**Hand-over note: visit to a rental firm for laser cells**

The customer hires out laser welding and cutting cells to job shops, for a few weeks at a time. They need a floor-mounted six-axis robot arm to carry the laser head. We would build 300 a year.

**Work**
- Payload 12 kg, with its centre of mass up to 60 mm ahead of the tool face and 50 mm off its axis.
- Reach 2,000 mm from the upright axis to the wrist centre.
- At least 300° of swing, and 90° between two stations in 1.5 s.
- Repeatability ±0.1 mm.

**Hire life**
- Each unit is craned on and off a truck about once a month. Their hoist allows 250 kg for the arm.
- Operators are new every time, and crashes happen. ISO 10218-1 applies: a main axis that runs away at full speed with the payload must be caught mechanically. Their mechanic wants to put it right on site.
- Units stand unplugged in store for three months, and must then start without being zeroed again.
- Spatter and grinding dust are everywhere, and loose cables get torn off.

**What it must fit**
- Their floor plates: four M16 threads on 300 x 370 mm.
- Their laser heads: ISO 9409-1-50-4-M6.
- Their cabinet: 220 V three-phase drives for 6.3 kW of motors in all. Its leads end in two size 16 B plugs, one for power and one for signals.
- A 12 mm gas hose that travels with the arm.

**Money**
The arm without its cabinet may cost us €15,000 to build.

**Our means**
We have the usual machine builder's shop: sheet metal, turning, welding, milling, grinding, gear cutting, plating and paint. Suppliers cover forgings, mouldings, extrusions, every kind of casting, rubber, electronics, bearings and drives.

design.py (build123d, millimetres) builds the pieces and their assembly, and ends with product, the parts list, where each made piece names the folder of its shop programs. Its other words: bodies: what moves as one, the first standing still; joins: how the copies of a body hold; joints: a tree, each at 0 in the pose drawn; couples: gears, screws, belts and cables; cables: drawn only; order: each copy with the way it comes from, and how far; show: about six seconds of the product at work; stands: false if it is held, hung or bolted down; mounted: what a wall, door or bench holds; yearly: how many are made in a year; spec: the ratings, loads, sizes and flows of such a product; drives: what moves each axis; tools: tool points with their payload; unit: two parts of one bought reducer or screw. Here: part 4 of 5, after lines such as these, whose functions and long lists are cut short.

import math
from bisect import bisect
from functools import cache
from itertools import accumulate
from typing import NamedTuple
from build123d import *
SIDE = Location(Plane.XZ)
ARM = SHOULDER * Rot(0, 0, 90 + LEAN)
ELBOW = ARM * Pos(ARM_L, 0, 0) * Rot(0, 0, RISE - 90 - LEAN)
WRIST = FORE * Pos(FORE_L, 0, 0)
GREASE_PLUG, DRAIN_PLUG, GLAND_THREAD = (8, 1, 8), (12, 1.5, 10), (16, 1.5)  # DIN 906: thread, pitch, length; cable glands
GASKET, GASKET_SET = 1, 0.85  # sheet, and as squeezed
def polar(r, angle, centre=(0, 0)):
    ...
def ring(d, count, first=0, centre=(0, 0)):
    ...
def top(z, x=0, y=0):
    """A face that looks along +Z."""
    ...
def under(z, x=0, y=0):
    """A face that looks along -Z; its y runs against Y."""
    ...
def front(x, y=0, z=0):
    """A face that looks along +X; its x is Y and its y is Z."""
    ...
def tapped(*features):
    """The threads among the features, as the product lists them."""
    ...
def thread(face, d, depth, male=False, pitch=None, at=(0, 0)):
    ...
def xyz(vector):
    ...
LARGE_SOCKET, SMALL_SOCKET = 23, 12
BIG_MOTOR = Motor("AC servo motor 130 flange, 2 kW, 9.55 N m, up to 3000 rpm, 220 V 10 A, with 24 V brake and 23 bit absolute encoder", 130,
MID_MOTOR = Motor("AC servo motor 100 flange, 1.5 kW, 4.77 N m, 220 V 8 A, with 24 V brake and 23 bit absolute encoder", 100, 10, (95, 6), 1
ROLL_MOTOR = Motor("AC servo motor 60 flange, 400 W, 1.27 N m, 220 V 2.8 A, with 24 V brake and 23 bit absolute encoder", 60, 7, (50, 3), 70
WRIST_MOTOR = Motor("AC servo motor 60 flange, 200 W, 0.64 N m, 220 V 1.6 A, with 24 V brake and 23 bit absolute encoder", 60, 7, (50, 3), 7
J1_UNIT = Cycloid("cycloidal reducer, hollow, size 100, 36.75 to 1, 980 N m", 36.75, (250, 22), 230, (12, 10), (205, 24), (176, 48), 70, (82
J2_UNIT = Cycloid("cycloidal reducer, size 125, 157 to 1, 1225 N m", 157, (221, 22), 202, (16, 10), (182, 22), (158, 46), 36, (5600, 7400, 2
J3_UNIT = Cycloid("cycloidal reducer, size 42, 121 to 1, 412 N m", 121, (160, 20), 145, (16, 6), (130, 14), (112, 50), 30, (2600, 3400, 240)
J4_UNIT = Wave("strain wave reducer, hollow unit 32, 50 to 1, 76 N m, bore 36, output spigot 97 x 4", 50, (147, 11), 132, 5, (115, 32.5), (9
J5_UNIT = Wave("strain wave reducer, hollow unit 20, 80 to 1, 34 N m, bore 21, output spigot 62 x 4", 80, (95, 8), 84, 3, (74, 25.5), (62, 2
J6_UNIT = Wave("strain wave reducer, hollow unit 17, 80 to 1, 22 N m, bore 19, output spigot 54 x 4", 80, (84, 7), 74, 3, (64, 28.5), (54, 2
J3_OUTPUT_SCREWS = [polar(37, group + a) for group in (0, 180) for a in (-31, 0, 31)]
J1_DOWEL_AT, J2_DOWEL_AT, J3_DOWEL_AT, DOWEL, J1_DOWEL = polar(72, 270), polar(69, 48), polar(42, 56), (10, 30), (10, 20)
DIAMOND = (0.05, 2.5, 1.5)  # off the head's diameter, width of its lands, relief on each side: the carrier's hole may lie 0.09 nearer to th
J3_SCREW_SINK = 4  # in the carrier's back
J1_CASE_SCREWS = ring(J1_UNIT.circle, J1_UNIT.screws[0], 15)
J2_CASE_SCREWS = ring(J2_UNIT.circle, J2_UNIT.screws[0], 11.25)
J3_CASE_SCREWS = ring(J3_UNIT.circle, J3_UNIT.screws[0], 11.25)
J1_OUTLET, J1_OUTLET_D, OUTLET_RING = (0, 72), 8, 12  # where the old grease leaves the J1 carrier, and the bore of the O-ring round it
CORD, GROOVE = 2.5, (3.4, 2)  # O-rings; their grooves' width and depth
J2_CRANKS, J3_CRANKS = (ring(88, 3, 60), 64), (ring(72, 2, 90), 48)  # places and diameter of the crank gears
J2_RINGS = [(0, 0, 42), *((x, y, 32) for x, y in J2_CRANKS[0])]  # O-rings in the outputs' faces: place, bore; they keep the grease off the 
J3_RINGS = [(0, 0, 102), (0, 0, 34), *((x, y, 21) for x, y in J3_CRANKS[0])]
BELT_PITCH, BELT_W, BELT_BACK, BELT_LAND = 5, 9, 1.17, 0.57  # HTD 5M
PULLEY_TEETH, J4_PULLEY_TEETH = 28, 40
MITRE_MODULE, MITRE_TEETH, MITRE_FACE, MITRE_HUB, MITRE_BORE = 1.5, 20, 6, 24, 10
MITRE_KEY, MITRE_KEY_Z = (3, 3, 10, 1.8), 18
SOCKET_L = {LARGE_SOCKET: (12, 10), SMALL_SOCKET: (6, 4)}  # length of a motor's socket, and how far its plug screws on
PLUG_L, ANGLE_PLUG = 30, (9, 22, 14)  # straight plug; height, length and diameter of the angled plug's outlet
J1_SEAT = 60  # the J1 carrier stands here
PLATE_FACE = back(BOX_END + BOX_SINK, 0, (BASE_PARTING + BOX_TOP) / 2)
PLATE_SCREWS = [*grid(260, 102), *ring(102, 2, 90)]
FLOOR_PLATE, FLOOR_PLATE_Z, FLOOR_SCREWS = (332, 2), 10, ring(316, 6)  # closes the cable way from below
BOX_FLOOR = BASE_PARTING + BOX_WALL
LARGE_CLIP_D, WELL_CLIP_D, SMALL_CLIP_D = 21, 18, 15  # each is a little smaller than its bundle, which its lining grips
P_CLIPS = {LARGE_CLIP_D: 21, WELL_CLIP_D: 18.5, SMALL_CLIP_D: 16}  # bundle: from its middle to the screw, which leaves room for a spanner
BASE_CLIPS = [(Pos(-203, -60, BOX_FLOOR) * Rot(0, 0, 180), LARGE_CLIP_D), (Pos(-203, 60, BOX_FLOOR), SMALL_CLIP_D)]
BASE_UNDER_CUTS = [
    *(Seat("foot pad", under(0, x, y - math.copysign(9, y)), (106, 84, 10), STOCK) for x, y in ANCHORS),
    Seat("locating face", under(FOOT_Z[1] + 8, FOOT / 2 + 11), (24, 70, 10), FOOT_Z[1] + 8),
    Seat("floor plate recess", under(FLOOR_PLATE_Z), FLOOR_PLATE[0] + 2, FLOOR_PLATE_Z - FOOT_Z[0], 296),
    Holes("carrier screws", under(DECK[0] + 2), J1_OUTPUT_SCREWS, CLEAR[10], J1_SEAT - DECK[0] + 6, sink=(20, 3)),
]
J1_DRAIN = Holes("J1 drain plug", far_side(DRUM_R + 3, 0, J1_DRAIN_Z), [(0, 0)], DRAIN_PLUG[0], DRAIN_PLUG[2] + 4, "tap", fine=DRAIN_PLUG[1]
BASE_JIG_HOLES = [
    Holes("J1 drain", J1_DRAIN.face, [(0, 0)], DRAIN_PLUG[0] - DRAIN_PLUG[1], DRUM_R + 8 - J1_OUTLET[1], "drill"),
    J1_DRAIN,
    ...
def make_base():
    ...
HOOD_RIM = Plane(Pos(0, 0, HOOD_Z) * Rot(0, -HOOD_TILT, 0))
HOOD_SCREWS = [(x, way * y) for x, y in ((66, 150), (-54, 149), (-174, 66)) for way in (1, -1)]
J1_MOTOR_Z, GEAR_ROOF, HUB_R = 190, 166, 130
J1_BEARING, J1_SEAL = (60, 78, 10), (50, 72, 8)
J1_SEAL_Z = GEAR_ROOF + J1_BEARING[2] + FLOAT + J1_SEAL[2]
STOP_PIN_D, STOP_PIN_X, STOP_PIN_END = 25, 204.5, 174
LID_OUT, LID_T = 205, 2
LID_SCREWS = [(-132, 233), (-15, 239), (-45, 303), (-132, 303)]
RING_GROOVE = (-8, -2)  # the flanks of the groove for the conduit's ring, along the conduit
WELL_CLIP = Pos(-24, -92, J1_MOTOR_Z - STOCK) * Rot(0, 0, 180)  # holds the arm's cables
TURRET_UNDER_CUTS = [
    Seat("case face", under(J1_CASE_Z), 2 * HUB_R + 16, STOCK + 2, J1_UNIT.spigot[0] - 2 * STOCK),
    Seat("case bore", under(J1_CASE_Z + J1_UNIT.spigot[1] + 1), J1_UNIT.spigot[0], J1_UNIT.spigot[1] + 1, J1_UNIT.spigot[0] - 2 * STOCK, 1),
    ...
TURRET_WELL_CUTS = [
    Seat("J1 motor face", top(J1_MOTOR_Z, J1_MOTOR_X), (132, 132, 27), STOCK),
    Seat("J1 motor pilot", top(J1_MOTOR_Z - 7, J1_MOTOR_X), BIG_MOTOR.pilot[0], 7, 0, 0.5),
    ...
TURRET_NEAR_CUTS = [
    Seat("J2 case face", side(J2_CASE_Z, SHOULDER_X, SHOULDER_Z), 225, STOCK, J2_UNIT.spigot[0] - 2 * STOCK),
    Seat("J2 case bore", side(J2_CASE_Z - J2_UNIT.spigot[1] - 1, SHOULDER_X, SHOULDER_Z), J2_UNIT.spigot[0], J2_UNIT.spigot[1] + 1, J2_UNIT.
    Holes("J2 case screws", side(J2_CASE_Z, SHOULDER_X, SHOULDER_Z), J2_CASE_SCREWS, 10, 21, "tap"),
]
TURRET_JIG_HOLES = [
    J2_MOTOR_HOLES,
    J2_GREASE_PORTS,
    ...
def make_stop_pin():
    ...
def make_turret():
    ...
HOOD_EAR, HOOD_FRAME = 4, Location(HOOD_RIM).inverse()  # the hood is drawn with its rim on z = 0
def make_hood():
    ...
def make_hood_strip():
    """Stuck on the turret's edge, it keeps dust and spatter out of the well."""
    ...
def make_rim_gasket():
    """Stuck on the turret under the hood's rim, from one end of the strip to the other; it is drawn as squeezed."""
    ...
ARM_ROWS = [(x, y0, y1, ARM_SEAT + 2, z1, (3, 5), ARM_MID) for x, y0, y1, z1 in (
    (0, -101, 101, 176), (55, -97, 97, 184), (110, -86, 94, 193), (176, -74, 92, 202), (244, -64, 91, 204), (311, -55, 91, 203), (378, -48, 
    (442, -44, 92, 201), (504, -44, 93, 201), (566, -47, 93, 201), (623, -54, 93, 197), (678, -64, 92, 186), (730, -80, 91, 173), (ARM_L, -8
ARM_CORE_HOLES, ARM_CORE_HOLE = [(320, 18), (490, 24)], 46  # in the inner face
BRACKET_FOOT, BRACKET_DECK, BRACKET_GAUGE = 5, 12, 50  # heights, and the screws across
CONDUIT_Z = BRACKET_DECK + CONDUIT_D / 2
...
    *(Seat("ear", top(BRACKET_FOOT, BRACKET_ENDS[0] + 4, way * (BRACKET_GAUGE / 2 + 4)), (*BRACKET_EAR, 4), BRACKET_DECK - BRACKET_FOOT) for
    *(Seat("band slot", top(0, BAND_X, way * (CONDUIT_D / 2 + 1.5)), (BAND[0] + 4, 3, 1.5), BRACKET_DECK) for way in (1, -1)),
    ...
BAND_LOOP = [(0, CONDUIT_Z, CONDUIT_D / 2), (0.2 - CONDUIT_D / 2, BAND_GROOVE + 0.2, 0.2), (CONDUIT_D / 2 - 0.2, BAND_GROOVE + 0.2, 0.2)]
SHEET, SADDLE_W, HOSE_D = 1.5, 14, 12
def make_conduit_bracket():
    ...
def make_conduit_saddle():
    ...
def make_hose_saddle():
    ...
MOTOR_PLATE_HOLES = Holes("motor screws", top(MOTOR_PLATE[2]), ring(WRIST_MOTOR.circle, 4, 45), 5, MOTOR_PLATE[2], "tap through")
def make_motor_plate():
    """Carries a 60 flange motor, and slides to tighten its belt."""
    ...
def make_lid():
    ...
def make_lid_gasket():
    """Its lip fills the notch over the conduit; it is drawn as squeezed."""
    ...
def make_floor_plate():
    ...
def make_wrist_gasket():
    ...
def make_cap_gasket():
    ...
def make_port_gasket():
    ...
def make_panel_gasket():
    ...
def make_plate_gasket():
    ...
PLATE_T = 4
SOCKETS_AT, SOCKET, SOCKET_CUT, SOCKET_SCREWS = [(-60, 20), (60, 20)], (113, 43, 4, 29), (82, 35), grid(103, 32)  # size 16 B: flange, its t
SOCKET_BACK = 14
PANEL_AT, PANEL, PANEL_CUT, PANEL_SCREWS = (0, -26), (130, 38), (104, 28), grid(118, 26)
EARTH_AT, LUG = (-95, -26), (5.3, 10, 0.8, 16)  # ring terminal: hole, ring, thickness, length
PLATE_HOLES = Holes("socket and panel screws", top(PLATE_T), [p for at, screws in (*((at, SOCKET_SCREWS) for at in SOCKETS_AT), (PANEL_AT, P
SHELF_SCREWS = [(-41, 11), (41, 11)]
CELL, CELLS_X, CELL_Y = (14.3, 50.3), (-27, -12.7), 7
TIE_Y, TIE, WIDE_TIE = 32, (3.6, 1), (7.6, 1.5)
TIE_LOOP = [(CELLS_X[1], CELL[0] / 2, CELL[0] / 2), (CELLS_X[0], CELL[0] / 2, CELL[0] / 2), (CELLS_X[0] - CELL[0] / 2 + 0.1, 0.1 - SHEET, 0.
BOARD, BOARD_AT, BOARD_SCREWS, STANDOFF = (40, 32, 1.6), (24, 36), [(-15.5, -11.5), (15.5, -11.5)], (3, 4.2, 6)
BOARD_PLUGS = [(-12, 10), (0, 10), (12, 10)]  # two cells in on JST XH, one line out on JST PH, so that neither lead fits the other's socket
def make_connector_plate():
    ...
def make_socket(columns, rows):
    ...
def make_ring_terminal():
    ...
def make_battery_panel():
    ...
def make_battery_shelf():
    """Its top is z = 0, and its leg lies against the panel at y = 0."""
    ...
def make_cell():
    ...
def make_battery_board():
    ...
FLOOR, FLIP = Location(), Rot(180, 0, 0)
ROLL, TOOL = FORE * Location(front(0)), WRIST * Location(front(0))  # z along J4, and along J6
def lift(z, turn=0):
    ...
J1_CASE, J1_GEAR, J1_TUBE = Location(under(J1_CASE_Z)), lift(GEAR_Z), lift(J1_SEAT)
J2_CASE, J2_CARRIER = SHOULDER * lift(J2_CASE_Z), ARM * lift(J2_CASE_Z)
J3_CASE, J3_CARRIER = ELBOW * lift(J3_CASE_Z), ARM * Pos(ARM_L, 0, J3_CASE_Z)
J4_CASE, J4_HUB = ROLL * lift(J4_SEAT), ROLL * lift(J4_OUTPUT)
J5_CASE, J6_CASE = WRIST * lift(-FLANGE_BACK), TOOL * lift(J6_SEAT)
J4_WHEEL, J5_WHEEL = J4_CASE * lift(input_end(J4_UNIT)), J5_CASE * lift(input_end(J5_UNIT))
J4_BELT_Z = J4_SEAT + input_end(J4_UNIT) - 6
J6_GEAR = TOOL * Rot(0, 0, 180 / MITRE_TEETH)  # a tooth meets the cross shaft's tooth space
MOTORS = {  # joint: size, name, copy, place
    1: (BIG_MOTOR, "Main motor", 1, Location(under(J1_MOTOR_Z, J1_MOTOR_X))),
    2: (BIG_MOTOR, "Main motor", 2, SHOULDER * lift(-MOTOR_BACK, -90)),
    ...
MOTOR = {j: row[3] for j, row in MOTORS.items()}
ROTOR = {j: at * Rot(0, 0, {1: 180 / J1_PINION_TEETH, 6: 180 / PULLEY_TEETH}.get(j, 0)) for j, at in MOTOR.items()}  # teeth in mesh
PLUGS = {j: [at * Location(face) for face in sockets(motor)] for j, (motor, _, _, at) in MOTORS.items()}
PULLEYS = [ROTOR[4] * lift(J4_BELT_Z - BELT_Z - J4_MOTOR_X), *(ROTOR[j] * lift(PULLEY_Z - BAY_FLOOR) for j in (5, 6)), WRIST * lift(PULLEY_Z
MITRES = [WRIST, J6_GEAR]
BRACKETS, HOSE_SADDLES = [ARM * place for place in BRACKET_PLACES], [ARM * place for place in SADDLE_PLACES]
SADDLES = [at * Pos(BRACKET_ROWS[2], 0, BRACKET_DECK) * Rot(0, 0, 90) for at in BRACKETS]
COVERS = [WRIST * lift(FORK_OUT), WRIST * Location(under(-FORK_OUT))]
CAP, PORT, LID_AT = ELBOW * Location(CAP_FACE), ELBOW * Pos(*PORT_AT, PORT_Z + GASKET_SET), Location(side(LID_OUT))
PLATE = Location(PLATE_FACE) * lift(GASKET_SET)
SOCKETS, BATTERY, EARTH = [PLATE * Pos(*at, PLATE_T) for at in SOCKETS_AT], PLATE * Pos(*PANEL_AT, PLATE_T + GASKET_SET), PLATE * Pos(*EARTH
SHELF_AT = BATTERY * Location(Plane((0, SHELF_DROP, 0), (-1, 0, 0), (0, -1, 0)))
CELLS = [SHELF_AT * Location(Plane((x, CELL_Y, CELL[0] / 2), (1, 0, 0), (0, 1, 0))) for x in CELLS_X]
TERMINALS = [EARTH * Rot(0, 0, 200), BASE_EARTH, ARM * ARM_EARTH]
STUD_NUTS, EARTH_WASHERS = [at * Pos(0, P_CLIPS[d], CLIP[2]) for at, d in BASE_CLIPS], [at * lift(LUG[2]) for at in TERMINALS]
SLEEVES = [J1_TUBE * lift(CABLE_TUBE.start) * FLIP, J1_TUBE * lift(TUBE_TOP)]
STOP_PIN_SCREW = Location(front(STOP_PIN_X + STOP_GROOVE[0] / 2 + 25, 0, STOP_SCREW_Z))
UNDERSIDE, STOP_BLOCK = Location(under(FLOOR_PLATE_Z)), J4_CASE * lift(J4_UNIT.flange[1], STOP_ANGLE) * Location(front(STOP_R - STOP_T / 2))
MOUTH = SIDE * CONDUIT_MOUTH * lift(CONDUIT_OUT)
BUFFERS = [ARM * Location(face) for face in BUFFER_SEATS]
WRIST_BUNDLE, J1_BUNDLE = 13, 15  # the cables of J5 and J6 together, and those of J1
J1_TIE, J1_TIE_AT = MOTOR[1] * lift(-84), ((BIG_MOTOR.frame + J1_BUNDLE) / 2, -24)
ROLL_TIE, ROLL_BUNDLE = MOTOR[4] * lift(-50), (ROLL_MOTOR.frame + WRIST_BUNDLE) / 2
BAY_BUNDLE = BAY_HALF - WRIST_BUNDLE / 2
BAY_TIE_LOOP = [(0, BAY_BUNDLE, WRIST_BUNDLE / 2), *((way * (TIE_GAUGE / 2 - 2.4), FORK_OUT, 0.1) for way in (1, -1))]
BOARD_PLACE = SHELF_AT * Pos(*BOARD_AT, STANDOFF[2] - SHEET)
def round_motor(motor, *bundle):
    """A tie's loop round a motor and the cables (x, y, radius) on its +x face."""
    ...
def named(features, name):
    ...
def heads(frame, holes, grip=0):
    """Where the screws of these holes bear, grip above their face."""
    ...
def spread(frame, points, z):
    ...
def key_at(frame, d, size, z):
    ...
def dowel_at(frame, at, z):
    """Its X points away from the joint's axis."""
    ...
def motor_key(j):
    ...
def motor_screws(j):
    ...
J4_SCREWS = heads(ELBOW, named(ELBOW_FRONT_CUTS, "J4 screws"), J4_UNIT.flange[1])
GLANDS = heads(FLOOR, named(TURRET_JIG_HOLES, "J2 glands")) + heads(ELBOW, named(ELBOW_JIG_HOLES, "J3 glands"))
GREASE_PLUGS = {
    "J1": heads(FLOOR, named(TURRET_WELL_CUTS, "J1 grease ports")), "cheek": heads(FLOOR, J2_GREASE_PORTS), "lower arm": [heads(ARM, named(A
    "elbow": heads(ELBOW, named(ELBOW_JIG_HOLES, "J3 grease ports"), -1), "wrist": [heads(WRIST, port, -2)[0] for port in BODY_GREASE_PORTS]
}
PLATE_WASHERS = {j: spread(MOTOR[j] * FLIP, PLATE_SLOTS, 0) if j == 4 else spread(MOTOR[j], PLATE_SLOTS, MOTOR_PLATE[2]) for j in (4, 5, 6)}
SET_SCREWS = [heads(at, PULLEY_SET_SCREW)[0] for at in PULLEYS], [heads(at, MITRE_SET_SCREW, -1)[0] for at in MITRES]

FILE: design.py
# The screws are class 12.9 and go in with medium thread locker; the earth screws go in dry, on toothed spring washers. Between iron and steel they take their full torque.
# On or in aluminium they take less: M10 45 N m (25 kN), M8 28 (20 kN), M6 10 (9.5 kN), M5 5, M4 2.5, M3 1.2. So the J2 heads press with 220 MPa. Friction holds 4600 N m at J2; the dowels only clock the outputs.
# The J3 screws bear on steel, and their threads hold nearly twice their preload: M12 105 N m (48 kN) with sealant under the heads, M6 14 N m (13 kN).
# There the degreased output holds 1600 N m by friction (1070 if grease gets in); the case holds 2260.
SCREWS = {  # thread, length, body, places
    "J1 carrier screw": (10, 30, "base", heads(FLOOR, named(BASE_UNDER_CUTS, "carrier screws"))),
    "Tube screw": (5, 16, "base", heads(J1_TUBE, TUBE_HOLES)),
    "Floor plate screw": (5, 10, "base", spread(UNDERSIDE, FLOOR_SCREWS, FLOOR_PLATE[1])),
    "Stud screw": (5, 16, "base", heads(FLOOR, named(BASE_JIG_HOLES, "studs"))),
    "Connector plate screw": (5, 12, "base", spread(PLATE, PLATE_SCREWS, PLATE_T)),
    "Socket screw": (4, 8, "base", [p for at in SOCKETS for p in spread(at, SOCKET_SCREWS, SOCKET[2])]),
    "Earth screw": (5, 16, "base", spread(PLATE, [EARTH_AT], PLATE_T)),
    "Base earth screw": (5, 12, "base", [EARTH_WASHERS[1] * lift(EARTH_WASHER[2])]),
    "Panel screw": (4, 8, "base", spread(BATTERY, PANEL_SCREWS, SHEET)),
    "Shelf screw": (4, 8, "base", spread(SHELF_AT * SIDE, SHELF_SCREWS, SHEET)),
    "Board screw": (3, 6, "base", spread(BOARD_PLACE, BOARD_SCREWS, BOARD[2])),
    "J1 case screw": (10, 35, "turret", spread(J1_CASE, J1_CASE_SCREWS, J1_UNIT.flange[1])),
    "Centre gear screw": (6, 20, "J1 input", heads(J1_GEAR, GEAR_HOLES)),
    "Pinion screw": (8, 20, "J1 rotor", [ROTOR[1] * lift(PINION_TEETH_Z[1] + END_WASHER[2])]),
    "J1 motor screw": (8, 25, "turret", motor_screws(1)),
    "J2 case screw": (10, 40, "turret", spread(J2_CASE, J2_CASE_SCREWS, J2_UNIT.flange[1])),
    "J2 gear screw": (8, 45, "J2 rotor", [ROTOR[2] * lift(input_gear_end(J2_UNIT))]),
    "J2 motor screw": (8, 25, "turret", motor_screws(2)),
    "Clip screw": (5, 10, "turret", heads(FLOOR, named(TURRET_JIG_HOLES, "clip screw"), CLIP[2])),
    "Hood screw": (5, 12, "turret", spread(Location(HOOD_RIM), HOOD_SCREWS, HOOD_EAR)),
    "Lid screw": (5, 10, "turret", spread(LID_AT, LID_SCREWS, GASKET_SET + LID_T)),
    "J2 output screw": (10, 35, "lower arm", heads(ARM, named(ARM_OUTER_CUTS, "J2 screws"))),
    "J3 output screw": (12, 80, "lower arm", spread(J3_CARRIER * FLIP, J3_OUTPUT_SCREWS, J3_UNIT.spigot[1] - J3_SCREW_SINK)),
    "Arm earth screw": (5, 12, "lower arm", [EARTH_WASHERS[2] * lift(EARTH_WASHER[2])]),
    "Buffer screw": (6, 12, "lower arm", [at * Pos(*BUFFER_SCREW, BUFFER_PLATE) for at in BUFFERS]),
    "Bracket screw": (5, 16, "lower arm", heads(ARM, named(ARM_OUTER_CUTS, "bracket screws"), BRACKET_FOOT)),
    "Saddle screw": (5, 10, "lower arm", [p for places, gauge in ((SADDLES, BRACKET_GAUGE), (HOSE_SADDLES, SADDLE_GAUGE)) for at in places for p in spread(at, ring(gauge, 2), SHEET)]),
    "J3 case screw": (6, 35, "elbow", spread(J3_CASE, J3_CASE_SCREWS, J3_UNIT.flange[1])),
    "J3 gear screw": (6, 50, "J3 rotor", [ROTOR[3] * lift(input_gear_end(J3_UNIT))]),
    "J3 motor screw": (8, 25, "elbow", motor_screws(3)),
    "J4 housing screw": (5, 20, "elbow", J4_SCREWS[:1] + J4_SCREWS[3:]),
    "Stop block screw": (5, 30, "elbow", heads(STOP_BLOCK, STOP_HOLES)),
    "J4 pulley screw": (4, 16, "J4 input", heads(J4_WHEEL, J4_PULLEY.holes())),
    "J4 motor screw": (5, 12, "elbow", motor_screws(4)),
    "J4 plate screw": (4, 12, "elbow", [at * lift(WASHER[2]) for at in PLATE_WASHERS[4]]),
    "Rear cap screw": (5, 16, "elbow", spread(CAP, CAP_SCREWS, GASKET_SET + COVER_EAR)),
    "Round cover screw": (5, 16, "elbow", spread(PORT, PORT_SCREWS, COVER_EAR)),
    "Hub screw": (5, 20, "forearm", heads(J4_HUB, HUB_HOLES[0])),
    "Stop screw": (8, 12, "forearm", [J4_HUB * Pos(*STOP_SCREW_AT, HUB_BACK) * FLIP]),
    "Liner screw": (3, 10, "forearm", heads(J4_HUB * lift(HUB_GRIP), LINER_HOLES)),
    "Forearm screw": (8, 30, "forearm", heads(WRIST, ROOT_HOLES, ROOT_WASHER[2])),
    "J5 housing screw": (3, 16, "forearm", spread(J5_CASE * FLIP, ring(J5_UNIT.circle, 12), 0)),
    "J5 pulley screw": (3, 10, "J5 input", heads(J5_WHEEL, J5_PULLEY.holes())),
    "Bearing cap screw": (3, 16, "forearm", heads(WRIST, BEARING_CAP_HOLES)),
    "J5 motor screw": (5, 12, "forearm", motor_screws(5)),
    "J6 motor screw": (5, 12, "forearm", motor_screws(6)),
    "J5 plate screw": (4, 12, "forearm", [at * lift(WASHER[2]) for at in PLATE_WASHERS[5]]),
    "J6 plate screw": (4, 12, "forearm", [at * lift(WASHER[2]) for at in PLATE_WASHERS[6]]),
    "Near cover screw": (4, 16, "forearm", spread(COVERS[0], COVER_SCREWS, GASKET_SET + COVER_EAR)),
    "Far cover screw": (4, 16, "forearm", spread(COVERS[1], COVER_SCREWS, GASKET_SET + COVER_EAR)),
    "J5 output screw": (4, 12, "wrist", heads(J5_CASE, output_holes(J5_UNIT), BODY_WEB)),
    "Trunnion screw": (3, 12, "wrist", heads(WRIST, TRUNNION_HOLES)),
    "J6 housing screw": (3, 16, "wrist", spread(J6_CASE, ring(J6_UNIT.circle, 12), J6_UNIT.flange[1])),
    "Stub screw": (3, 6, "J6 input", heads(J6_GEAR, STUB_HOLES)),
    "Flange screw": (3, 10, "flange", heads(TOOL, FLANGE_HOLES[0])),
}


def screws(name):
    d, length, _, places = SCREWS[name]
    return [(at, make_screw(d, length)) for at in places]


# ---------------------------------------------------------------- harness
def spot(body, frame, point, way):
    """A point of a cable on a body, and the way it runs there."""
    return body, (frame * Pos(*point)).position, ((frame * Pos(*way)).position - frame.position).normalized()


def strand(route, across, up):
    """One cable of a bundle: it keeps its place beside the route."""
    side_way, out = Vector(0, 1, 0), []
    for body, point, way in route:
        side_way = (side_way - way * side_way.dot(way)).normalized()
        out.append((body, point + side_way * across + way.cross(side_way) * up, way))
    return out


def flowing(bodies, frame, points, first, last):
    """Spots on a smooth line through the points."""
    ways = [first, *(Vector(b) - Vector(a) for a, b in zip(points, points[2:])), last]
    return [spot(body, frame, point, tuple(way)) for body, point, way in zip(bodies, points, ways)]


def cable(d, finish, route):
    return {"d": d, "finish": finish, "through": [[body, xyz(point), xyz(way)] for body, point, way in route]}


def clamped(at, rows, way):
    return [spot("lower arm", at, (x, 0, CONDUIT_Z), (way, 0, 0)) for x in rows]


LOWER_CONDUIT = [
    spot("turret", MOUTH, (-24, 0, 0), (1, 0, 0)),
    *flowing(["turret"] * 4 + ["lower arm"], SIDE, [(31, 302, 190), (125, 326, 201), (190, 372, 206), (211, 441, 200), (190, 540, 174)], (1, 0.35, 0.08), (-0.42, 1, -0.2)),
    *clamped(BRACKETS[0], (BAND_X, 104), 1),
]
UPPER_CONDUIT = [
    *clamped(BRACKETS[1], (104, BAND_X), -1),
    spot("lower arm", ELBOW, (-4, -15, 178), (-0.03, 1, 0.2)),
    spot("elbow", ELBOW, (26, 84, 194), (0.72, 0.7, -0.05)),
    spot("elbow", PORT, (*FITTING_AT, ROUND_H), (0, 0, -1)),
    spot("elbow", PORT, (*FITTING_AT, 0), (0, 0, -1)),
]
J1_BEND, SLEEVE_TOP = 34, J1_SEAT + TUBE_TOP + SLEEVE_LIP  # the cables' mean radius under the sleeve


def well_loop(x, y, points, last):
    """From the sleeve's top round a free loop in the turret. With it each cable has about a metre between its clamps, and J1 twists it by 180 degrees a metre at most."""
    return flowing(["turret"] * (len(points) + 1), FLOOR, [(x, y, SLEEVE_TOP), *points], (0, 0, 1), last)


def rise(clip, sleeve_top):
    """From the floor of the base round a quarter circle into the sleeve."""
    x, y, _ = sleeve_top[1]
    r, at = J1_BEND + x / 2, Pos(x, y, J1_SEAT + CABLE_TUBE.start) * Rot(0, 0, math.degrees(math.atan2(y - clip.position.Y, x - clip.position.X)))
    return [spot("base", at * Pos(-r, 0) * Rot(0, -angle, 0), (0, 0, -r), (1, 0, 0)) for angle in (0, 45, 90)]


MOTOR_LOOPS = {  # the power cable's way to the tie on the J1 motor, and to the J2 gland
    1: well_loop(5, 9, [(20, 36, 272), (68, 62, 328), (144, 62, 342), (200, 58, 296), (160, 54, 228), (92, 52, 200), (32, 54, 200), (-14, 44, 222)], (-0.45, -0.4, 0.8)),
    2: well_loop(-5, 9, [(-6, 40, 264), (-30, 94, 302), (-88, 102, 312), (-130, 98, 270), (-110, 100, 216), (-48, 108, 200), (30, 100, 206), (92, 88, 244)], (0.55, 0.2, 0.8)),
}
TURRET_WAY = [  # the loop, the clip, and the cable box
    *well_loop(0, -6, [(8, -38, 280), (50, -86, 338), (126, -86, 346), (188, -82, 296), (148, -84, 228), (72, -92, 201)], (-1, 0, -0.1)), spot("turret", WELL_CLIP, (0, 0, WELL_CLIP_D / 2 + CLIP[1]), (1, 0, 0)),
    spot("turret", FLOOR, (-76, -104, 225), (-0.7, -0.5, 0.6)), spot("turret", FLOOR, (-92, -158, 260), (0.35, -1, 0.25)), *LOWER_CONDUIT,
]
ARM_WAY = [*TURRET_WAY, spot("lower arm", ARM, (400, 21, 160), (1, 0, 0)), *UPPER_CONDUIT]
J4_WAY = [  # J4 twists these cables between the tie on its motor and the tie in the head
    spot("elbow", ELBOW, (42, 164, 35), (-0.3, 0, -1)), spot("elbow", ROLL_TIE, (ROLL_BUNDLE, 0, 0), (0, 0, 1)), spot("elbow", ROLL, (0, 0, 122), (0, 0, 1)),
    spot("forearm", ROLL, (0, 0, 300), (0, 0, 1)), spot("forearm", WRIST, (-330, 0, 0), (1, 0, 0)), spot("forearm", WRIST, (TIE_X, 0, BAY_BUNDLE), (1, 0, 0.2)),
]
WIRES = {1: (9, 6), 2: (9, 6), 3: (8, 6), 4: (5.5, 4.5), 5: (5.5, 4.5), 6: (5.5, 4.5)}  # power with brake; encoder with thermistor
LAY_R, LAY_STEP = 6.6, 46  # the arm's thin cables and its earth wire lie close round the J3 power cable
LAY = {1: [(0, 0), (-3.5, -7)], 2: [(0, 0), (-3.5, 7)], 3: [(0, 0), polar(LAY_R, 0)], **{j: [polar(LAY_R, LAY_STEP * k) for k in (j - 3, j)] for j in (4, 5, 6)}}


def motor_cable(j, k):
    """From the base's socket k (0 power, 1 encoder) to the motor of joint j."""
    motor, plug_at, (clip, bundle) = MOTORS[j][0], PLUGS[j][k], BASE_CLIPS[k]
    across, up = polar(0.24 * bundle, 120 * j - 90) if j < 4 else polar(0.37 * bundle, 120 * j - 30)
    route = strand(MOTOR_LOOPS.get(j, ARM_WAY), *LAY[j][k]) + strand(J4_WAY * (j > 4), *polar(0.29 * WRIST_BUNDLE, 90 * j + 180 * k))
    start = [spot("base", SOCKETS[k], (2 * across, -up, -SOCKET_BACK), (0, 0, -1)),
             spot("base", FLOOR, (clip.position.X, clip.position.Y + across, BOX_FLOOR + CLIP[1] + bundle / 2 + up), (1, 0, -0.15 - up / 30)),
             spot("base", FLOOR, (-160, 0.85 * clip.position.Y + across, 33 + 0.7 * up), (1, -clip.position.Y / 180, -0.05)), *rise(clip, route[0])]
    if j == 1:
        tie, r = spot("turret", J1_TIE, (J1_TIE_AT[0], J1_TIE_AT[1] - 3 + 7.5 * k, 0), (0, 0, -1)), 3.6 * WIRES[j][k]
        x, _, z = (plug_at * Pos(0, 0, PLUG_L)).position
        curl = [polar(r, 180 - angle, (max(x, tie[1].X + r), z + r)) for angle in range(0, 270, 45)]
        end = [tie, *flowing(["turret"] * len(curl), FLOOR, [(u, tie[1].Y * math.cos(n * math.pi / 12) ** 2, v) for n, (u, v) in enumerate(curl)], (0, 0, 1), (-1, -0.2, -1))]
    elif j < 4:
        body, gland = ("turret", "elbow")[j - 2], GLANDS[2 * (j - 2) + k]
        end = [spot(body, gland, (0, 0, z), (0, 0, 1)) for z in (-44, GLAND_L)]
        end += [spot(body, FLOOR, (150 + 25 * k, 236, 325), (0.6, 0, 0.8))] * (j == 2)
    elif j == 4:
        end = [spot("elbow", plug_at, (62, 32 * (2 * k - 1), ANGLE_PLUG[0] - 6), (-0.3, 1 - 2 * k, 0))]
    else:
        end = [spot("forearm", WRIST, (x, 38 * (2 * k - 1), z), (0.7, out * (2 * k - 1), -0.7)) for x, z, out in ((-203, 14, 0.3), (-162, -28, -0.1))] * (j == 6)
    body = ("turret", "turret", "elbow", "elbow", "forearm", "forearm")[j - 1]
    last = spot(body, plug_at, (0, 0, PLUG_L), (0, 0, -1)) if motor.socket == LARGE_SOCKET else spot(body, plug_at, (ANGLE_PLUG[1], 0, ANGLE_PLUG[0]), (-1, 0, 0))
    return cable(WIRES[j][k], "black rubber", [*start, *route, *end, last])


def board_plug(k, way):
    return spot("base", BOARD_PLACE, (*BOARD_PLUGS[k], BOARD[2] + 7), (0, 0, way))


def earth_wire(body, terminal, *way):
    return cable(3, "green plastic", [spot("base", SOCKETS[0], (-36, -10, -SOCKET_BACK), (0, 0, -1)), *way, spot(body, terminal, (LUG[3] + 1, 0, 2.4), (-1, 0, 0))])


ARM_EARTH_WAY = strand(TURRET_WAY, *polar(LAY_R, 7 * LAY_STEP))
SMALL_WIRES = [
    *(cable(2, "red plastic", [spot("base", at, (0, 0, CELL[1]), (0, 0, 1)), spot("base", SHELF_AT, (-4 + 10 * k, 62, 21), (1, -0.6, 0.2)), board_plug(k, -1)]) for k, at in enumerate(CELLS)),
    cable(2, "red plastic", [board_plug(2, 1), spot("base", SHELF_AT, (56, 46, 14), (0, 0, -1)), spot("base", SOCKETS[1], (0, -10, -SOCKET_BACK), (0, 0, 1))]),
    cable(5, "black rubber", [spot("base", SOCKETS[1], (-26, 8, -SOCKET_BACK), (0, 0, -1)), spot("base", PLATE, (0, 28, -46), (-1, 0, 0)), spot("base", SOCKETS[0], (26, 8, -SOCKET_BACK), (0, 0, 1))]),  # the brake pairs, which enter the power cables behind their socket
    earth_wire("base", TERMINALS[0], spot("base", PLATE, (-118, -8, -22), (-0.3, -1, 0.3))),
    earth_wire("base", TERMINALS[1], spot("base", FLOOR, (-208, -106, 80), (1, -0.1, 0.2))),
    earth_wire("lower arm", TERMINALS[2], spot("base", BASE_CLIPS[0][0], (0, *polar(LARGE_CLIP_D / 2 - 1.5, 240, (0, CLIP[1] + LARGE_CLIP_D / 2))), (-1, 0, 0)), spot("base", FLOOR, (-110, -34, 28), (1, 0.2, 0)), *rise(BASE_CLIPS[0][0], ARM_EARTH_WAY[0]), *ARM_EARTH_WAY),
]


if __name__ == "__main__":
    big, wrist_motor = ([make(size) for make in (make_motor_stator, make_motor_rotor, make_motor_brake, make_motor_encoder)] for size in (BIG_MOTOR, WRIST_MOTOR))
    cover, gasket, plate, pulley, mitre = make_wrist_cover(), make_wrist_gasket(), make_motor_plate(), make_keyed_pulley(True), make_mitre_gear()
    bracket, saddle, hose_saddle, band = make_conduit_bracket(), make_conduit_saddle(), make_hose_saddle(), make_band(BAND_LOOP, *BAND)
    straight_plug, angled_plug, gland, cell = make_motor_plug(), make_angled_plug(), make_gland(), make_cell()
    core_plug, terminal, buffer, buffer_plate, cable_sleeve = make_core_plug(), make_ring_terminal(), make_buffer(), make_buffer_plate(), make_cable_sleeve()
    assembly = Compound(children=[
        FLOOR * make_base(),  # Base-1
        UNDERSIDE * make_floor_plate(),  # Floor plate-1
        FLOOR * make_turret(),  # Turret-1
        Pos(STOP_PIN_X, 0) * make_stop_pin(),  # Stop pin-1
        STOP_PIN_SCREW * make_set_screw(8, 25),  # Stop pin screw-1
        FLOOR * make_hood_strip(),  # Hood strip-1
        Location(HOOD_RIM) * make_rim_gasket(),  # Rim gasket-1
        Location(HOOD_RIM) * make_hood(),  # Hood-1
        LID_AT * make_lid_gasket(),  # Lid gasket-1
        LID_AT * lift(GASKET_SET) * make_lid(),  # Lid-1
        ARM * make_lower_arm(),  # Lower arm-1
        *[ARM * Location(under(ARM_ROWS[0][3], x, y)) * core_plug for x, y in ARM_CORE_HOLES],  # Core plug
        *[at * buffer_plate for at in BUFFERS],  # Buffer plate
        *[at * buffer for at in BUFFERS],  # Buffer
        ELBOW * make_elbow_housing(),  # Elbow housing-1
        CAP * make_cap_gasket(),  # Cap gasket-1
        CAP * lift(GASKET_SET) * make_rear_cap(),  # Rear cap-1
        PORT * lift(-GASKET_SET) * make_port_gasket(),  # Port gasket-1
        PORT * make_round_cover(),  # Round cover-1
        heads(PORT, FITTING_HOLE)[0] * make_conduit_fitting(),  # Conduit fitting-1
        WRIST * make_forearm(),  # Forearm-1
        *[at * make_sleeve(*ROOT_WASHER) for at in heads(WRIST, ROOT_HOLES)],  # Root washer

        dowel_at(J4_HUB, ROOT_DOWEL_AT, HUB_FACE) * make_diamond_dowel(ROOT_DOWEL),  # Root dowel-1
        *[at * gasket for at in COVERS],  # Wrist gasket
        *[at * lift(GASKET_SET) * cover for at in COVERS],  # Wrist cover
        WRIST * make_wrist_body(),  # Wrist body-1
        TOOL * make_tool_flange(),  # Tool flange-1
        *[at * bracket for at in BRACKETS],  # Conduit bracket
        *[at * Location(front(BAND_X)) * band for at in BRACKETS],  # Conduit band
        *[at * saddle for at in SADDLES],  # Conduit saddle
        *[at * hose_saddle for at in HOSE_SADDLES],  # Hose saddle
        MOUTH * Location(front(RING_GROOVE[0])) * make_sleeve(*CONDUIT_RING),  # Conduit ring-1
        BASE_CLIPS[0][0] * make_p_clip(LARGE_CLIP_D),  # Large clip-1
        WELL_CLIP * make_p_clip(WELL_CLIP_D),  # Well clip-1
        BASE_CLIPS[1][0] * make_p_clip(SMALL_CLIP_D),  # Small clip-1
        J1_TIE * make_band(round_motor(BIG_MOTOR, *J1_TIE_AT, J1_BUNDLE / 2), *WIDE_TIE),  # J1 tie-1
        ROLL_TIE * make_band(round_motor(ROLL_MOTOR, ROLL_BUNDLE, 0, WRIST_BUNDLE / 2), *TIE),  # Roll tie-1
        WRIST * Location(front(TIE_X)) * make_band(BAY_TIE_LOOP, *TIE),  # Bay tie-1

        *[MOTOR[j] * big[0] for j in (1, 2)],  # Main motor stator
        *[ROTOR[j] * big[1] for j in (1, 2)],  # Main motor rotor
        *[MOTOR[j] * big[2] for j in (1, 2)],  # Main motor brake
        *[MOTOR[j] * big[3] for j in (1, 2)],  # Main motor encoder
        MOTOR[3] * make_motor_stator(MID_MOTOR),  # Elbow motor stator-1
        ROTOR[3] * make_motor_rotor(MID_MOTOR),  # Elbow motor rotor-1
        MOTOR[3] * make_motor_brake(MID_MOTOR),  # Elbow motor brake-1
        MOTOR[3] * make_motor_encoder(MID_MOTOR),  # Elbow motor encoder-1
        MOTOR[4] * make_motor_stator(ROLL_MOTOR),  # Roll motor stator-1
        ROTOR[4] * make_motor_rotor(ROLL_MOTOR),  # Roll motor rotor-1
        MOTOR[4] * make_motor_brake(ROLL_MOTOR),  # Roll motor brake-1
        MOTOR[4] * make_motor_encoder(ROLL_MOTOR),  # Roll motor encoder-1
        *[MOTOR[j] * wrist_motor[0] for j in (5, 6)],  # Wrist motor stator
        *[ROTOR[j] * wrist_motor[1] for j in (5, 6)],  # Wrist motor rotor
        *[MOTOR[j] * wrist_motor[2] for j in (5, 6)],  # Wrist motor brake
        *[MOTOR[j] * wrist_motor[3] for j in (5, 6)],  # Wrist motor encoder
        *[PLUGS[j][0] * straight_plug for j in (1, 2, 3)],  # Motor plug
        *[PLUGS[j][1] * straight_plug for j in (1, 2, 3)],  # Encoder plug
        *[PLUGS[j][0] * angled_plug for j in (4, 5, 6)],  # Angled motor plug
        *[PLUGS[j][1] * angled_plug for j in (4, 5, 6)],  # Angled encoder plug
        *[motor_key(j) * make_key(BIG_MOTOR.key) for j in (1, 2)],  # Main motor key
        motor_key(3) * make_key(MID_MOTOR.key),  # Elbow motor key-1
        *[at * make_key(WRIST_MOTOR.key) for at in (*map(motor_key, (4, 5, 6)), key_at(WRIST, WRIST_MOTOR.shaft[0], WRIST_MOTOR.key, CROSS_KEY_Z))],  # Pulley key
        *[MOTOR[j] * lift(BIG_MOTOR.pilot[1] / 2) * make_o_ring(ring_bore(BIG_MOTOR.pilot[0])) for j in (1, 2)],  # Main motor O-ring
        MOTOR[3] * lift(MID_MOTOR.pilot[1] / 2) * make_o_ring(ring_bore(MID_MOTOR.pilot[0])),  # Elbow motor O-ring-1
        *[MOTOR[j] * plate for j in (4, 5, 6)],  # Motor plate
        *[at * make_sleeve(*WASHER) for places in PLATE_WASHERS.values() for at in places],  # Plate washer
        *[at * pulley for at in PULLEYS[:3]],  # Flanged pulley
        PULLEYS[3] * make_keyed_pulley(False),  # Plain pulley-1
        *[at * make_set_screw(4, 8) for at in SET_SCREWS[0]],  # Pulley set screw

        J1_CASE * make_cycloid_case(J1_UNIT, J1_CASE_SCREWS),  # J1 reducer case-1
        J1_CASE * make_cycloid_carrier(J1_UNIT, J1_CARRIER_HOLES),  # J1 reducer carrier-1
        dowel_at(FLOOR, J1_DOWEL_AT, J1_SEAT) * make_diamond_dowel(J1_DOWEL),  # J1 dowel-1
        Pos(*J1_OUTLET, J1_SEAT - GROOVE[1] + CORD / 2) * make_o_ring(OUTLET_RING),  # Outlet O-ring-1
        Location(J1_DRAIN.face) * lift(-1) * make_taper_plug(DRAIN_PLUG),  # Drain plug-1
        J1_CASE * make_j1_input(),  # J1 reducer input-1
        J1_CASE * lift(case_ring_z(J1_UNIT)) * make_o_ring(ring_bore(J1_UNIT.spigot[0])),  # J1 case O-ring-1
        J1_GEAR * make_centre_gear(),  # Centre gear-1
        ROTOR[1] * make_pinion(),  # Pinion-1
        ROTOR[1] * lift(PINION_TEETH_Z[1]) * make_sleeve(*END_WASHER),  # Pinion washer-1
        J1_TUBE * make_cable_tube(),  # Cable tube-1
        *[at * cable_sleeve for at in SLEEVES],  # Cable sleeve
        J1_TUBE * lift(TUBE_RING_Z) * make_o_ring(ring_bore(J1_UNIT.bore)),  # Tube O-ring-1
        lift(GEAR_ROOF) * make_bearing_ring(J1_BEARING, True),  # J1 bearing outer ring-1
        lift(GEAR_ROOF) * make_bearing_ring(J1_BEARING, False),  # J1 bearing inner ring-1
        lift(GEAR_ROOF) * make_bearing_balls(J1_BEARING),  # J1 bearing balls-1
        lift(J1_SEAL_Z) * FLIP * make_shaft_seal(*J1_SEAL),  # J1 seal-1

        J2_CASE * make_cycloid_case(J2_UNIT, J2_CASE_SCREWS),  # J2 reducer case-1
        J2_CARRIER * make_cycloid_carrier(J2_UNIT, J2_CARRIER_HOLES, J2_RINGS, J2_CRANKS),  # J2 reducer carrier-1
        ROTOR[2] * make_input_gear(J2_UNIT, BIG_MOTOR),  # J2 reducer input-1
        J2_CASE * lift(case_ring_z(J2_UNIT)) * make_o_ring(ring_bore(J2_UNIT.spigot[0])),  # J2 case O-ring-1
        J2_CARRIER * lift(J2_UNIT.output[1] - GROOVE[1] + CORD / 2) * make_o_ring(J2_RINGS[0][2]),  # J2 output O-ring-1
        *[J2_CARRIER * Pos(x, y, J2_UNIT.output[1] - GROOVE[1] + CORD / 2) * make_o_ring(bore) for x, y, bore in J2_RINGS[1:]],  # Crank O-ring
        dowel_at(J2_CARRIER, J2_DOWEL_AT, J2_UNIT.output[1]) * FLIP * make_diamond_dowel(DOWEL),  # J2 dowel-1
        J3_CASE * make_cycloid_case(J3_UNIT, J3_CASE_SCREWS),  # J3 reducer case-1
        J3_CARRIER * make_cycloid_carrier(J3_UNIT, J3_CARRIER_HOLES, J3_RINGS, J3_CRANKS),  # J3 reducer carrier-1
        ROTOR[3] * make_input_gear(J3_UNIT, MID_MOTOR),  # J3 reducer input-1
        J3_CASE * lift(case_ring_z(J3_UNIT)) * make_o_ring(ring_bore(J3_UNIT.spigot[0])),  # J3 case O-ring-1
        J3_CARRIER * lift(J3_UNIT.output[1] - GROOVE[1] + CORD / 2) * make_o_ring(J3_RINGS[0][2]),  # J3 output O-ring-1
        J3_CARRIER * lift(J3_UNIT.output[1] - GROOVE[1] + CORD / 2) * make_o_ring(J3_RINGS[1][2]),  # J3 centre O-ring-1
        *[J3_CARRIER * Pos(x, y, J3_UNIT.output[1] - GROOVE[1] + CORD / 2) * make_o_ring(bore) for x, y, bore in J3_RINGS[2:]],  # J3 crank O-ring
        dowel_at(J3_CARRIER, J3_DOWEL_AT, J3_UNIT.output[1]) * FLIP * make_diamond_dowel(DOWEL),  # J3 dowel-1
        *[at * make_taper_plug(GREASE_PLUG) for places in GREASE_PLUGS.values() for at in places],  # Grease plug
        *[at * gland for at in GLANDS],  # Gland

        J4_CASE * Rot(0, 0, J4_FIRST) * make_wave_housing(J4_UNIT),  # J4 reducer housing-1
        J4_CASE * make_wave_output(J4_UNIT),  # J4 reducer output-1
        J4_CASE * make_wave_input(J4_UNIT),  # J4 reducer input-1
        J4_WHEEL * make_j4_pulley(),  # J4 pulley-1
        ROLL * lift(J4_BELT_Z) * make_belt(J4_BELT_TEETH, J4_PULLEY_TEETH, J4_SPAN),  # J4 belt-1
        J4_HUB * make_hub(),  # Hub-1
        J4_HUB * lift(HUB_GRIP) * make_liner(),  # Liner-1
        STOP_BLOCK * make_stop_block(),  # Stop block-1
        ROLL * lift(BARREL_END - 0.5) * FLIP * make_shaft_seal(*J4_SEAL),  # J4 seal-1

        J5_CASE * make_wave_housing(J5_UNIT),  # J5 reducer housing-1
        J5_CASE * make_wave_output(J5_UNIT),  # J5 reducer output-1
        J5_CASE * make_wave_input(J5_UNIT),  # J5 reducer input-1
        J5_WHEEL * make_j5_pulley(),  # J5 pulley-1
        WRIST * lift(-WRIST_BELT_Z) * make_belt(J5_BELT_TEETH, PULLEY_TEETH, -J5_MOTOR_X),  # J5 belt-1
        WRIST * lift(J5_BEARING_Z) * make_bearing_ring(J5_BEARING, True, True),  # J5 bearing outer ring-1
        WRIST * lift(J5_BEARING_Z) * make_bearing_ring(J5_BEARING, False),  # J5 bearing inner ring-1
        WRIST * lift(J5_BEARING_Z) * make_bearing_balls(J5_BEARING),  # J5 bearing balls-1
        WRIST * lift(J5_SEAL_Z) * make_shaft_seal(*J5_SEAL),  # J5 seal-1
        WRIST * lift(FLANGE_BACK) * make_shaft_circlip(),  # Trunnion circlip-1
        WRIST * make_bearing_cap(),  # Bearing cap-1
        WRIST * make_trunnion(),  # Trunnion-1
        WRIST * make_cross_shaft(),  # Cross shaft-1
        *[WRIST * lift(z) * make_sleeve(19.6, *SHAFT_BEARING[1:]) for z in SHAFT_BEARINGS_Z],  # Shaft bearing outer ring
        *[WRIST * lift(z) * make_sleeve(SHAFT_BEARING[0], 19.2, SHAFT_BEARING[2]) for z in SHAFT_BEARINGS_Z],  # Shaft bearing inner ring
        WRIST * lift(CIRCLIP_Z) * make_circlip(),  # Circlip-1
        WRIST * lift(WRIST_BELT_Z) * make_belt(J6_BELT_TEETH, PULLEY_TEETH, -J6_MOTOR_X),  # J6 belt-1
        *[at * mitre for at in MITRES],  # Mitre gear
        *[key_at(at, MITRE_BORE, MITRE_KEY, MITRE_KEY_Z) * make_key(MITRE_KEY) for at in MITRES],  # Mitre key
        *[at * make_set_screw(4, 6) for at in SET_SCREWS[1]],  # Mitre set screw
        J6_GEAR * make_gear_stub(),  # Gear stub-1
        J6_CASE * make_wave_housing(J6_UNIT),  # J6 reducer housing-1
        J6_CASE * make_wave_output(J6_UNIT),  # J6 reducer output-1
        J6_GEAR * lift(J6_SEAT) * make_wave_input(J6_UNIT),  # J6 reducer input-1

        Location(PLATE_FACE) * make_plate_gasket(),  # Plate gasket-1
        PLATE * make_connector_plate(),  # Connector plate-1
        SOCKETS[0] * make_socket(13, 2),  # Power socket-1
        SOCKETS[1] * make_socket(12, 6),  # Encoder socket-1
        *[at * terminal for at in TERMINALS],  # Earth terminal
        *[at * make_sleeve(*EARTH_WASHER) for at in EARTH_WASHERS],  # Earth washer
        EARTH_WASHERS[0] * lift(EARTH_WASHER[2]) * make_lock_nut(),  # Earth nut-1
        *[at * make_nut(5) for at in STUD_NUTS],  # Stud nut
        BATTERY * lift(-GASKET_SET) * make_panel_gasket(),  # Panel gasket-1
        BATTERY * make_battery_panel(),  # Battery panel-1
        SHELF_AT * make_battery_shelf(),  # Battery shelf-1
        *[at * FLIP * make_nut(4) for at in spread(SHELF_AT * SIDE, SHELF_SCREWS, -SHEET)],  # Shelf nut
        *[at * cell for at in CELLS],  # Cell
        SHELF_AT * Pos(0, TIE_Y) * SIDE * make_band(TIE_LOOP, *TIE),  # Cell tie-1
        *[at * make_sleeve(*STANDOFF) for at in spread(BOARD_PLACE, BOARD_SCREWS, -STANDOFF[2])],  # Standoff
        BOARD_PLACE * make_battery_board(),  # Battery board-1

        *[at * screw for at, screw in screws("J1 carrier screw")],  # J1 carrier screw
        *[at * screw for at, screw in screws("Tube screw")],  # Tube screw
        *[at * screw for at, screw in screws("Floor plate screw")],  # Floor plate screw
        *[at * screw for at, screw in screws("Stud screw")],  # Stud screw
        *[at * screw for at, screw in screws("Connector plate screw")],  # Connector plate screw
        *[at * screw for at, screw in screws("Socket screw")],  # Socket screw
        *[at * screw for at, screw in screws("Earth screw")],  # Earth screw
        *[at * screw for at, screw in screws("Base earth screw")],  # Base earth screw
        *[at * screw for at, screw in screws("Panel screw")],  # Panel screw
        *[at * screw for at, screw in screws("Shelf screw")],  # Shelf screw
        *[at * screw for at, screw in screws("Board screw")],  # Board screw
        *[at * screw for at, screw in screws("J1 case screw")],  # J1 case screw
        *[at * screw for at, screw in screws("Centre gear screw")],  # Centre gear screw
        *[at * screw for at, screw in screws("Pinion screw")],  # Pinion screw
        *[at * screw for at, screw in screws("J1 motor screw")],  # J1 motor screw
        *[at * screw for at, screw in screws("J2 case screw")],  # J2 case screw
        *[at * screw for at, screw in screws("J2 gear screw")],  # J2 gear screw
        *[at * screw for at, screw in screws("J2 motor screw")],  # J2 motor screw
        *[at * screw for at, screw in screws("Clip screw")],  # Clip screw
        *[at * screw for at, screw in screws("Hood screw")],  # Hood screw
        *[at * screw for at, screw in screws("Lid screw")],  # Lid screw
        *[at * screw for at, screw in screws("J2 output screw")],  # J2 output screw
        *[at * screw for at, screw in screws("J3 output screw")],  # J3 output screw
        *[at * screw for at, screw in screws("Arm earth screw")],  # Arm earth screw
        *[at * screw for at, screw in screws("Buffer screw")],  # Buffer screw
        *[at * screw for at, screw in screws("Bracket screw")],  # Bracket screw
        *[at * screw for at, screw in screws("Saddle screw")],  # Saddle screw
        *[at * screw for at, screw in screws("J3 case screw")],  # J3 case screw
        *[at * screw for at, screw in screws("J3 gear screw")],  # J3 gear screw
        *[at * screw for at, screw in screws("J3 motor screw")],  # J3 motor screw
        *[at * screw for at, screw in screws("J4 housing screw")],  # J4 housing screw
        *[at * screw for at, screw in screws("Stop block screw")],  # Stop block screw
        *[at * screw for at, screw in screws("J4 pulley screw")],  # J4 pulley screw
        *[at * screw for at, screw in screws("J4 motor screw")],  # J4 motor screw
        *[at * screw for at, screw in screws("J4 plate screw")],  # J4 plate screw
        *[at * screw for at, screw in screws("Rear cap screw")],  # Rear cap screw
        *[at * screw for at, screw in screws("Round cover screw")],  # Round cover screw
        *[at * screw for at, screw in screws("Hub screw")],  # Hub screw
        *[at * screw for at, screw in screws("Stop screw")],  # Stop screw
        *[at * screw for at, screw in screws("Liner screw")],  # Liner screw
        *[at * screw for at, screw in screws("Forearm screw")],  # Forearm screw
        *[at * screw for at, screw in screws("J5 housing screw")],  # J5 housing screw
        *[at * screw for at, screw in screws("J5 pulley screw")],  # J5 pulley screw
        *[at * screw for at, screw in screws("Bearing cap screw")],  # Bearing cap screw
        *[at * screw for at, screw in screws("J5 motor screw")],  # J5 motor screw
        *[at * screw for at, screw in screws("J6 motor screw")],  # J6 motor screw
        *[at * screw for at, screw in screws("J5 plate screw")],  # J5 plate screw
        *[at * screw for at, screw in screws("J6 plate screw")],  # J6 plate screw
        *[at * screw for at, screw in screws("Near cover screw")],  # Near cover screw
        *[at * screw for at, screw in screws("Far cover screw")],  # Far cover screw
        *[at * screw for at, screw in screws("J5 output screw")],  # J5 output screw
        *[at * screw for at, screw in screws("Trunnion screw")],  # Trunnion screw
        *[at * screw for at, screw in screws("J6 housing screw")],  # J6 housing screw
        *[at * screw for at, screw in screws("Stub screw")],  # Stub screw
        *[at * screw for at, screw in screws("Flange screw")],  # Flange screw
    ])


# ---------------------------------------------------------------- the product
BLUE, ALLOY, STEEL, BLACK = "#1e7cd6 paint", "aluminium A356", "blackened steel", "#26272b paint"
# The foundry delivers the A356 castings solution treated and aged (T6), and the iron ones stress relieved; their cast steps do not list it
# Pinion and centre gear are hobbed to size in steel that comes tempered, to 34 and 30 HRC, so that no quench distorts them. Their flanks bear 460 MPa at rated torque, 730 at peak.
MADE = {  # material, finish, features with threads
    "Base": ("cast iron", BLUE, BASE_JIG_HOLES),
    "Turret": ("ductile iron", BLUE, TURRET_UNDER_CUTS + TURRET_WELL_CUTS + TURRET_NEAR_CUTS + TURRET_JIG_HOLES),
    "Lower arm": (ALLOY, BLUE, ARM_INNER_CUTS + ARM_OUTER_CUTS),
    "Elbow housing": (ALLOY, BLUE, ELBOW_NEAR_CUTS + ELBOW_FRONT_CUTS + ELBOW_JIG_HOLES),
    "Forearm": (ALLOY, BLUE, FORK_NEAR_CUTS + FORK_FAR_CUTS),
    "Wrist body": (ALLOY, BLUE, BODY_NEAR_CUTS + BODY_FRONT_CUTS + BODY_GREASE_PORTS),
    "Rear cap": (ALLOY, BLUE, []),
    "Round cover": (ALLOY, BLUE, [FITTING_HOLE]),
    "Wrist cover": (ALLOY, BLUE, []),
    "Hood": ("PC-ABS V0", "#434448 plastic", []),
    "Lid": ("steel DC01", "#70757b paint", []),
    "Floor plate": ("steel DC01", "zinc steel", []),
    "Stop pin": ("mild steel S235", BLUE, []),
    "Tool flange": ("steel C45", STEEL, FLANGE_HOLES),
    "Pinion": ("alloy steel 42CrMo4", "steel", []),
    "Centre gear": ("alloy steel 42CrMo4", "steel", []),
    "Cable tube": ("steel C45", STEEL, []),
    "Cable sleeve": ("acetal (POM)", "white plastic", []),
    "Hub": ("steel C45", STEEL, HUB_HOLES),
    "Stop block": ("structural steel S355", STEEL, []),
    "Liner": ("acetal (POM)", "white plastic", []),
    "J4 pulley": ("aluminium 6061-T6", "aluminium", []),
    "J5 pulley": ("aluminium 6061-T6", "aluminium", []),
    "Trunnion": ("steel C45", "steel", []),
    "Bearing cap": ("aluminium 6061-T6", "aluminium", []),
    "Cross shaft": ("steel C45", "steel", []),
    "Gear stub": ("steel C45", "steel", []),
    "Motor plate": ("mild steel S235", STEEL, [MOTOR_PLATE_HOLES]),
    "Conduit bracket": ("aluminium 6061-T6", BLUE, BRACKET_TOP_CUTS),
    "Conduit saddle": ("stainless steel 304", "stainless steel", []),
    "Hose saddle": ("stainless steel 304", "stainless steel", []),
    "Connector plate": ("mild steel S235", "zinc steel", [PLATE_HOLES]),
    "Battery panel": ("steel DC01", "zinc steel", []),
    "Battery shelf": ("steel DC01", "zinc steel", []),
    "Wrist gasket": ("rubber NBR", "#1a62ac rubber", []),
    "Cap gasket": ("rubber NBR", "#1a62ac rubber", []),
    "Port gasket": ("rubber NBR", "#1a62ac rubber", []),
    "Panel gasket": ("rubber NBR", "#1a62ac rubber", []),
    "Plate gasket": ("rubber NBR", "#1a62ac rubber", []),
    "Battery board": ("FR4", "green plastic", []),
}


def bought(name, material, finish, grams, threads=(), **more):
    return {"bought": name, "material": material, "finish": finish, "grams": grams, **({"threads": list(threads)} if threads else {}), **more}


def motor_pieces(motor, name):
    def socket_threads(part):
        return [thread(face, motor.socket, SOCKET_L[motor.socket][0], True, 1) for face in motor_sockets(motor, part)]

    parts = {"stator": ("aluminium", BLACK, []), "rotor": ("steel", "bright steel", tapped(*end_thread(motor))), "brake": ("steel", BLACK, socket_threads("brake")), "encoder": ("aluminium", BLACK, socket_threads("encoder"))}
    return {f"{name} {part}": bought(motor.name, material, finish, grams, threads) for (part, (material, finish, threads)), grams in zip(parts.items(), motor.grams)}


def reducer_pieces(j, unit, parts, finish, output, driven):
    return {f"J{j} reducer {part}": bought(unit.name, "alloy steel", look, grams, tapped(*holes)) for part, look, grams, holes in zip(parts, (finish, "bright steel", "bright steel"), unit.grams, ([], output, driven))}


def bearing_pieces(j, size, kind, kilonewtons, grams):
    name = "thin section bearing {} x {} x {}, {}, {} kN".format(*size, kind, kilonewtons)
    return {f"J{j} bearing {part}": bought(name, "bearing steel", "ground steel", g) for part, g in zip(("outer ring", "inner ring", "balls"), grams)}

def o_ring(bore):
    return {"bought": f"ORING {bore}x{CORD}"}


def key_piece(size):
    return bought("round-ended key {}x{}x{} to DIN 6885".format(*size), "steel C45", "bright steel", round(size[0] * size[1] * size[2] * 0.0073, 1))


def belt_piece(teeth):
    return bought(f"timing belt round-tooth 5 mm, 9 wide, endless, {teeth * BELT_PITCH} long, {teeth} teeth", "rubber", "black rubber", round(0.153 * teeth), flexible=True)


def seal_piece(size, grams):
    return bought("rotary shaft seal {} x {} x {}, type A, nbr".format(*size), "rubber", "black rubber", grams)


def plug_piece(size, grams):
    d, pitch, length = size
    return bought(f"taper screw plug DIN906 M{d}x{pitch}, steel, hexagon socket {d // 2}", "mild steel S235", STEEL, grams, [{**thread(top(0), d, length, True, pitch), "taper": "1:16"}])


def diamond_piece(size, grams):
    d, length = size
    return bought(f"hardened diamond locating pin, shank {d} p6 x {length // 2}, head {d - DIAMOND[0]} x {length // 2}, lands {DIAMOND[1]}, steel", "hardened steel, 60 HRC", "ground steel", grams)


def connector_piece(name, socket, grams):
    return bought(f"keyed circular plug M{socket}, {name}, crimp contacts", "aluminium", "dark grey paint", grams, [thread(top(0), socket, SOCKET_L[socket][1], pitch=1)])


def clip_piece(d, grams):
    return bought(f"long-legged cable clip for {d} mm, rubber-lined steel band 12 wide, M5 at {P_CLIPS[d]}", "zinc steel", "zinc steel", grams)


BUFFER_NAME = "polyurethane stop buffer {} x {} x {}, 95 Shore A, bonded to a steel plate for one M6 screw".format(*BUFFER)
PAINTED = ("J2 case screw", "J2 output screw", "Hood screw", "Rear cap screw", "Round cover screw", "Forearm screw", "Near cover screw", "Far cover screw")
CYCLOID, WAVE = ("case", "carrier", "input"), ("housing", "output", "input")
BOUGHT = {
    **{name: piece for motor, kind, _, _ in MOTORS.values() for name, piece in motor_pieces(motor, kind).items()},
    **reducer_pieces(1, J1_UNIT, CYCLOID, "grey steel", J1_CARRIER_HOLES, [J1_INPUT_HOLES]),
    **reducer_pieces(2, J2_UNIT, CYCLOID, BLUE, J2_CARRIER_HOLES, []),
    **reducer_pieces(3, J3_UNIT, CYCLOID, BLUE, [], []),
    **{name: piece for j, unit, finish in ((4, J4_UNIT, "grey steel"), (5, J5_UNIT, "grey steel"), (6, J6_UNIT, STEEL))
       for name, piece in reducer_pieces(j, unit, WAVE, finish, [output_holes(unit)], [input_holes(unit)]).items()},
    **bearing_pieces(1, J1_BEARING, "radial", 11.4, (49, 43, 14)), **bearing_pieces(5, J5_BEARING, "radial, sealed on both sides and greased for life (6810-2RS)", 6.1, (24, 21, 7)),
    "Shaft bearing outer ring": {"bought": "BEARING 6902"}, "Shaft bearing inner ring": {"bought": "BEARING 6902"},
    "Circlip": bought("bore circlip DIN 472 28 x 1.2, groove 29.4 x 1.3", "spring steel", "blackened spring steel", 1.8),
    "Trunnion circlip": bought("shaft snap ring SW 50 x 1.5, groove 48.8 x 1.6", "spring steel", "blackened spring steel", 4.2),
    "J1 seal": seal_piece(J1_SEAL, 36), "J5 seal": seal_piece(J5_SEAL, 25), "J4 seal": seal_piece(J4_SEAL, 32),  # the J4 one is a slim size that is moulded to order
    "Main motor O-ring": o_ring(ring_bore(BIG_MOTOR.pilot[0])), "Elbow motor O-ring": o_ring(ring_bore(MID_MOTOR.pilot[0])), "Tube O-ring": o_ring(ring_bore(J1_UNIT.bore)),
    **{f"J{j} case O-ring": o_ring(ring_bore(unit.spigot[0])) for j, unit in ((1, J1_UNIT), (2, J2_UNIT), (3, J3_UNIT))},
    "Outlet O-ring": o_ring(OUTLET_RING), "J2 output O-ring": o_ring(J2_RINGS[0][2]), "Crank O-ring": o_ring(J2_RINGS[1][2]),
    "J3 output O-ring": o_ring(J3_RINGS[0][2]), "J3 centre O-ring": o_ring(J3_RINGS[1][2]), "J3 crank O-ring": o_ring(J3_RINGS[2][2]),
    "Main motor key": key_piece(BIG_MOTOR.key), "Elbow motor key": key_piece(MID_MOTOR.key), "Pulley key": key_piece(WRIST_MOTOR.key), "Mitre key": key_piece(MITRE_KEY),
    "J4 belt": belt_piece(J4_BELT_TEETH), "J5 belt": belt_piece(J5_BELT_TEETH), "J6 belt": belt_piece(J6_BELT_TEETH),
    "Flanged pulley": bought("timing pulley HTD 5M, 28 teeth, 9 mm belt, bore 14, keyway", "aluminium", "aluminium", 62, tapped(PULLEY_SET_SCREW)),
    "Plain pulley": bought("timing pulley HTD 5M, 28 teeth, 9 mm belt, no flanges, bore 14, keyway", "aluminium", "aluminium", 54, tapped(PULLEY_SET_SCREW)),
    "Mitre gear": bought("mitre gear module 1.5, 20 teeth, hardened, bore 10, keyway", "steel C45", "bright steel", 48, tapped(MITRE_SET_SCREW)),
    "Pulley set screw": {"bought": "ISO4026 M4x8"}, "Mitre set screw": {"bought": "ISO4026 M4x6"}, "Stop pin screw": {"bought": "ISO4026 M8x25", "finish": BLUE}, "Plate washer": {"bought": "ISO7089 M4"},
    "Grease plug": plug_piece(GREASE_PLUG, 2.5), "Drain plug": plug_piece(DRAIN_PLUG, 7),
    "Root washer": {"bought": "ISO7089 M8", "finish": BLUE},
    "Buffer plate": bought(BUFFER_NAME, "zinc steel", "zinc steel", 18), "Buffer": bought(BUFFER_NAME, "rubber", "black rubber", 44),
    "Pinion washer": bought("washer DIN 440 M8, 9 x 28 x 3", "steel", "zinc steel", 13),
    "J1 dowel": diamond_piece(J1_DOWEL, 9.7), "J2 dowel": diamond_piece(DOWEL, 14.6), "J3 dowel": diamond_piece(DOWEL, 14.6), "Root dowel": diamond_piece(ROOT_DOWEL, 6.2),
    "Core plug": bought("tube end plug or cap, plug for tube dia. 50 x 1-2.5", "polyethylene", "#1e7cd6 plastic", 11),
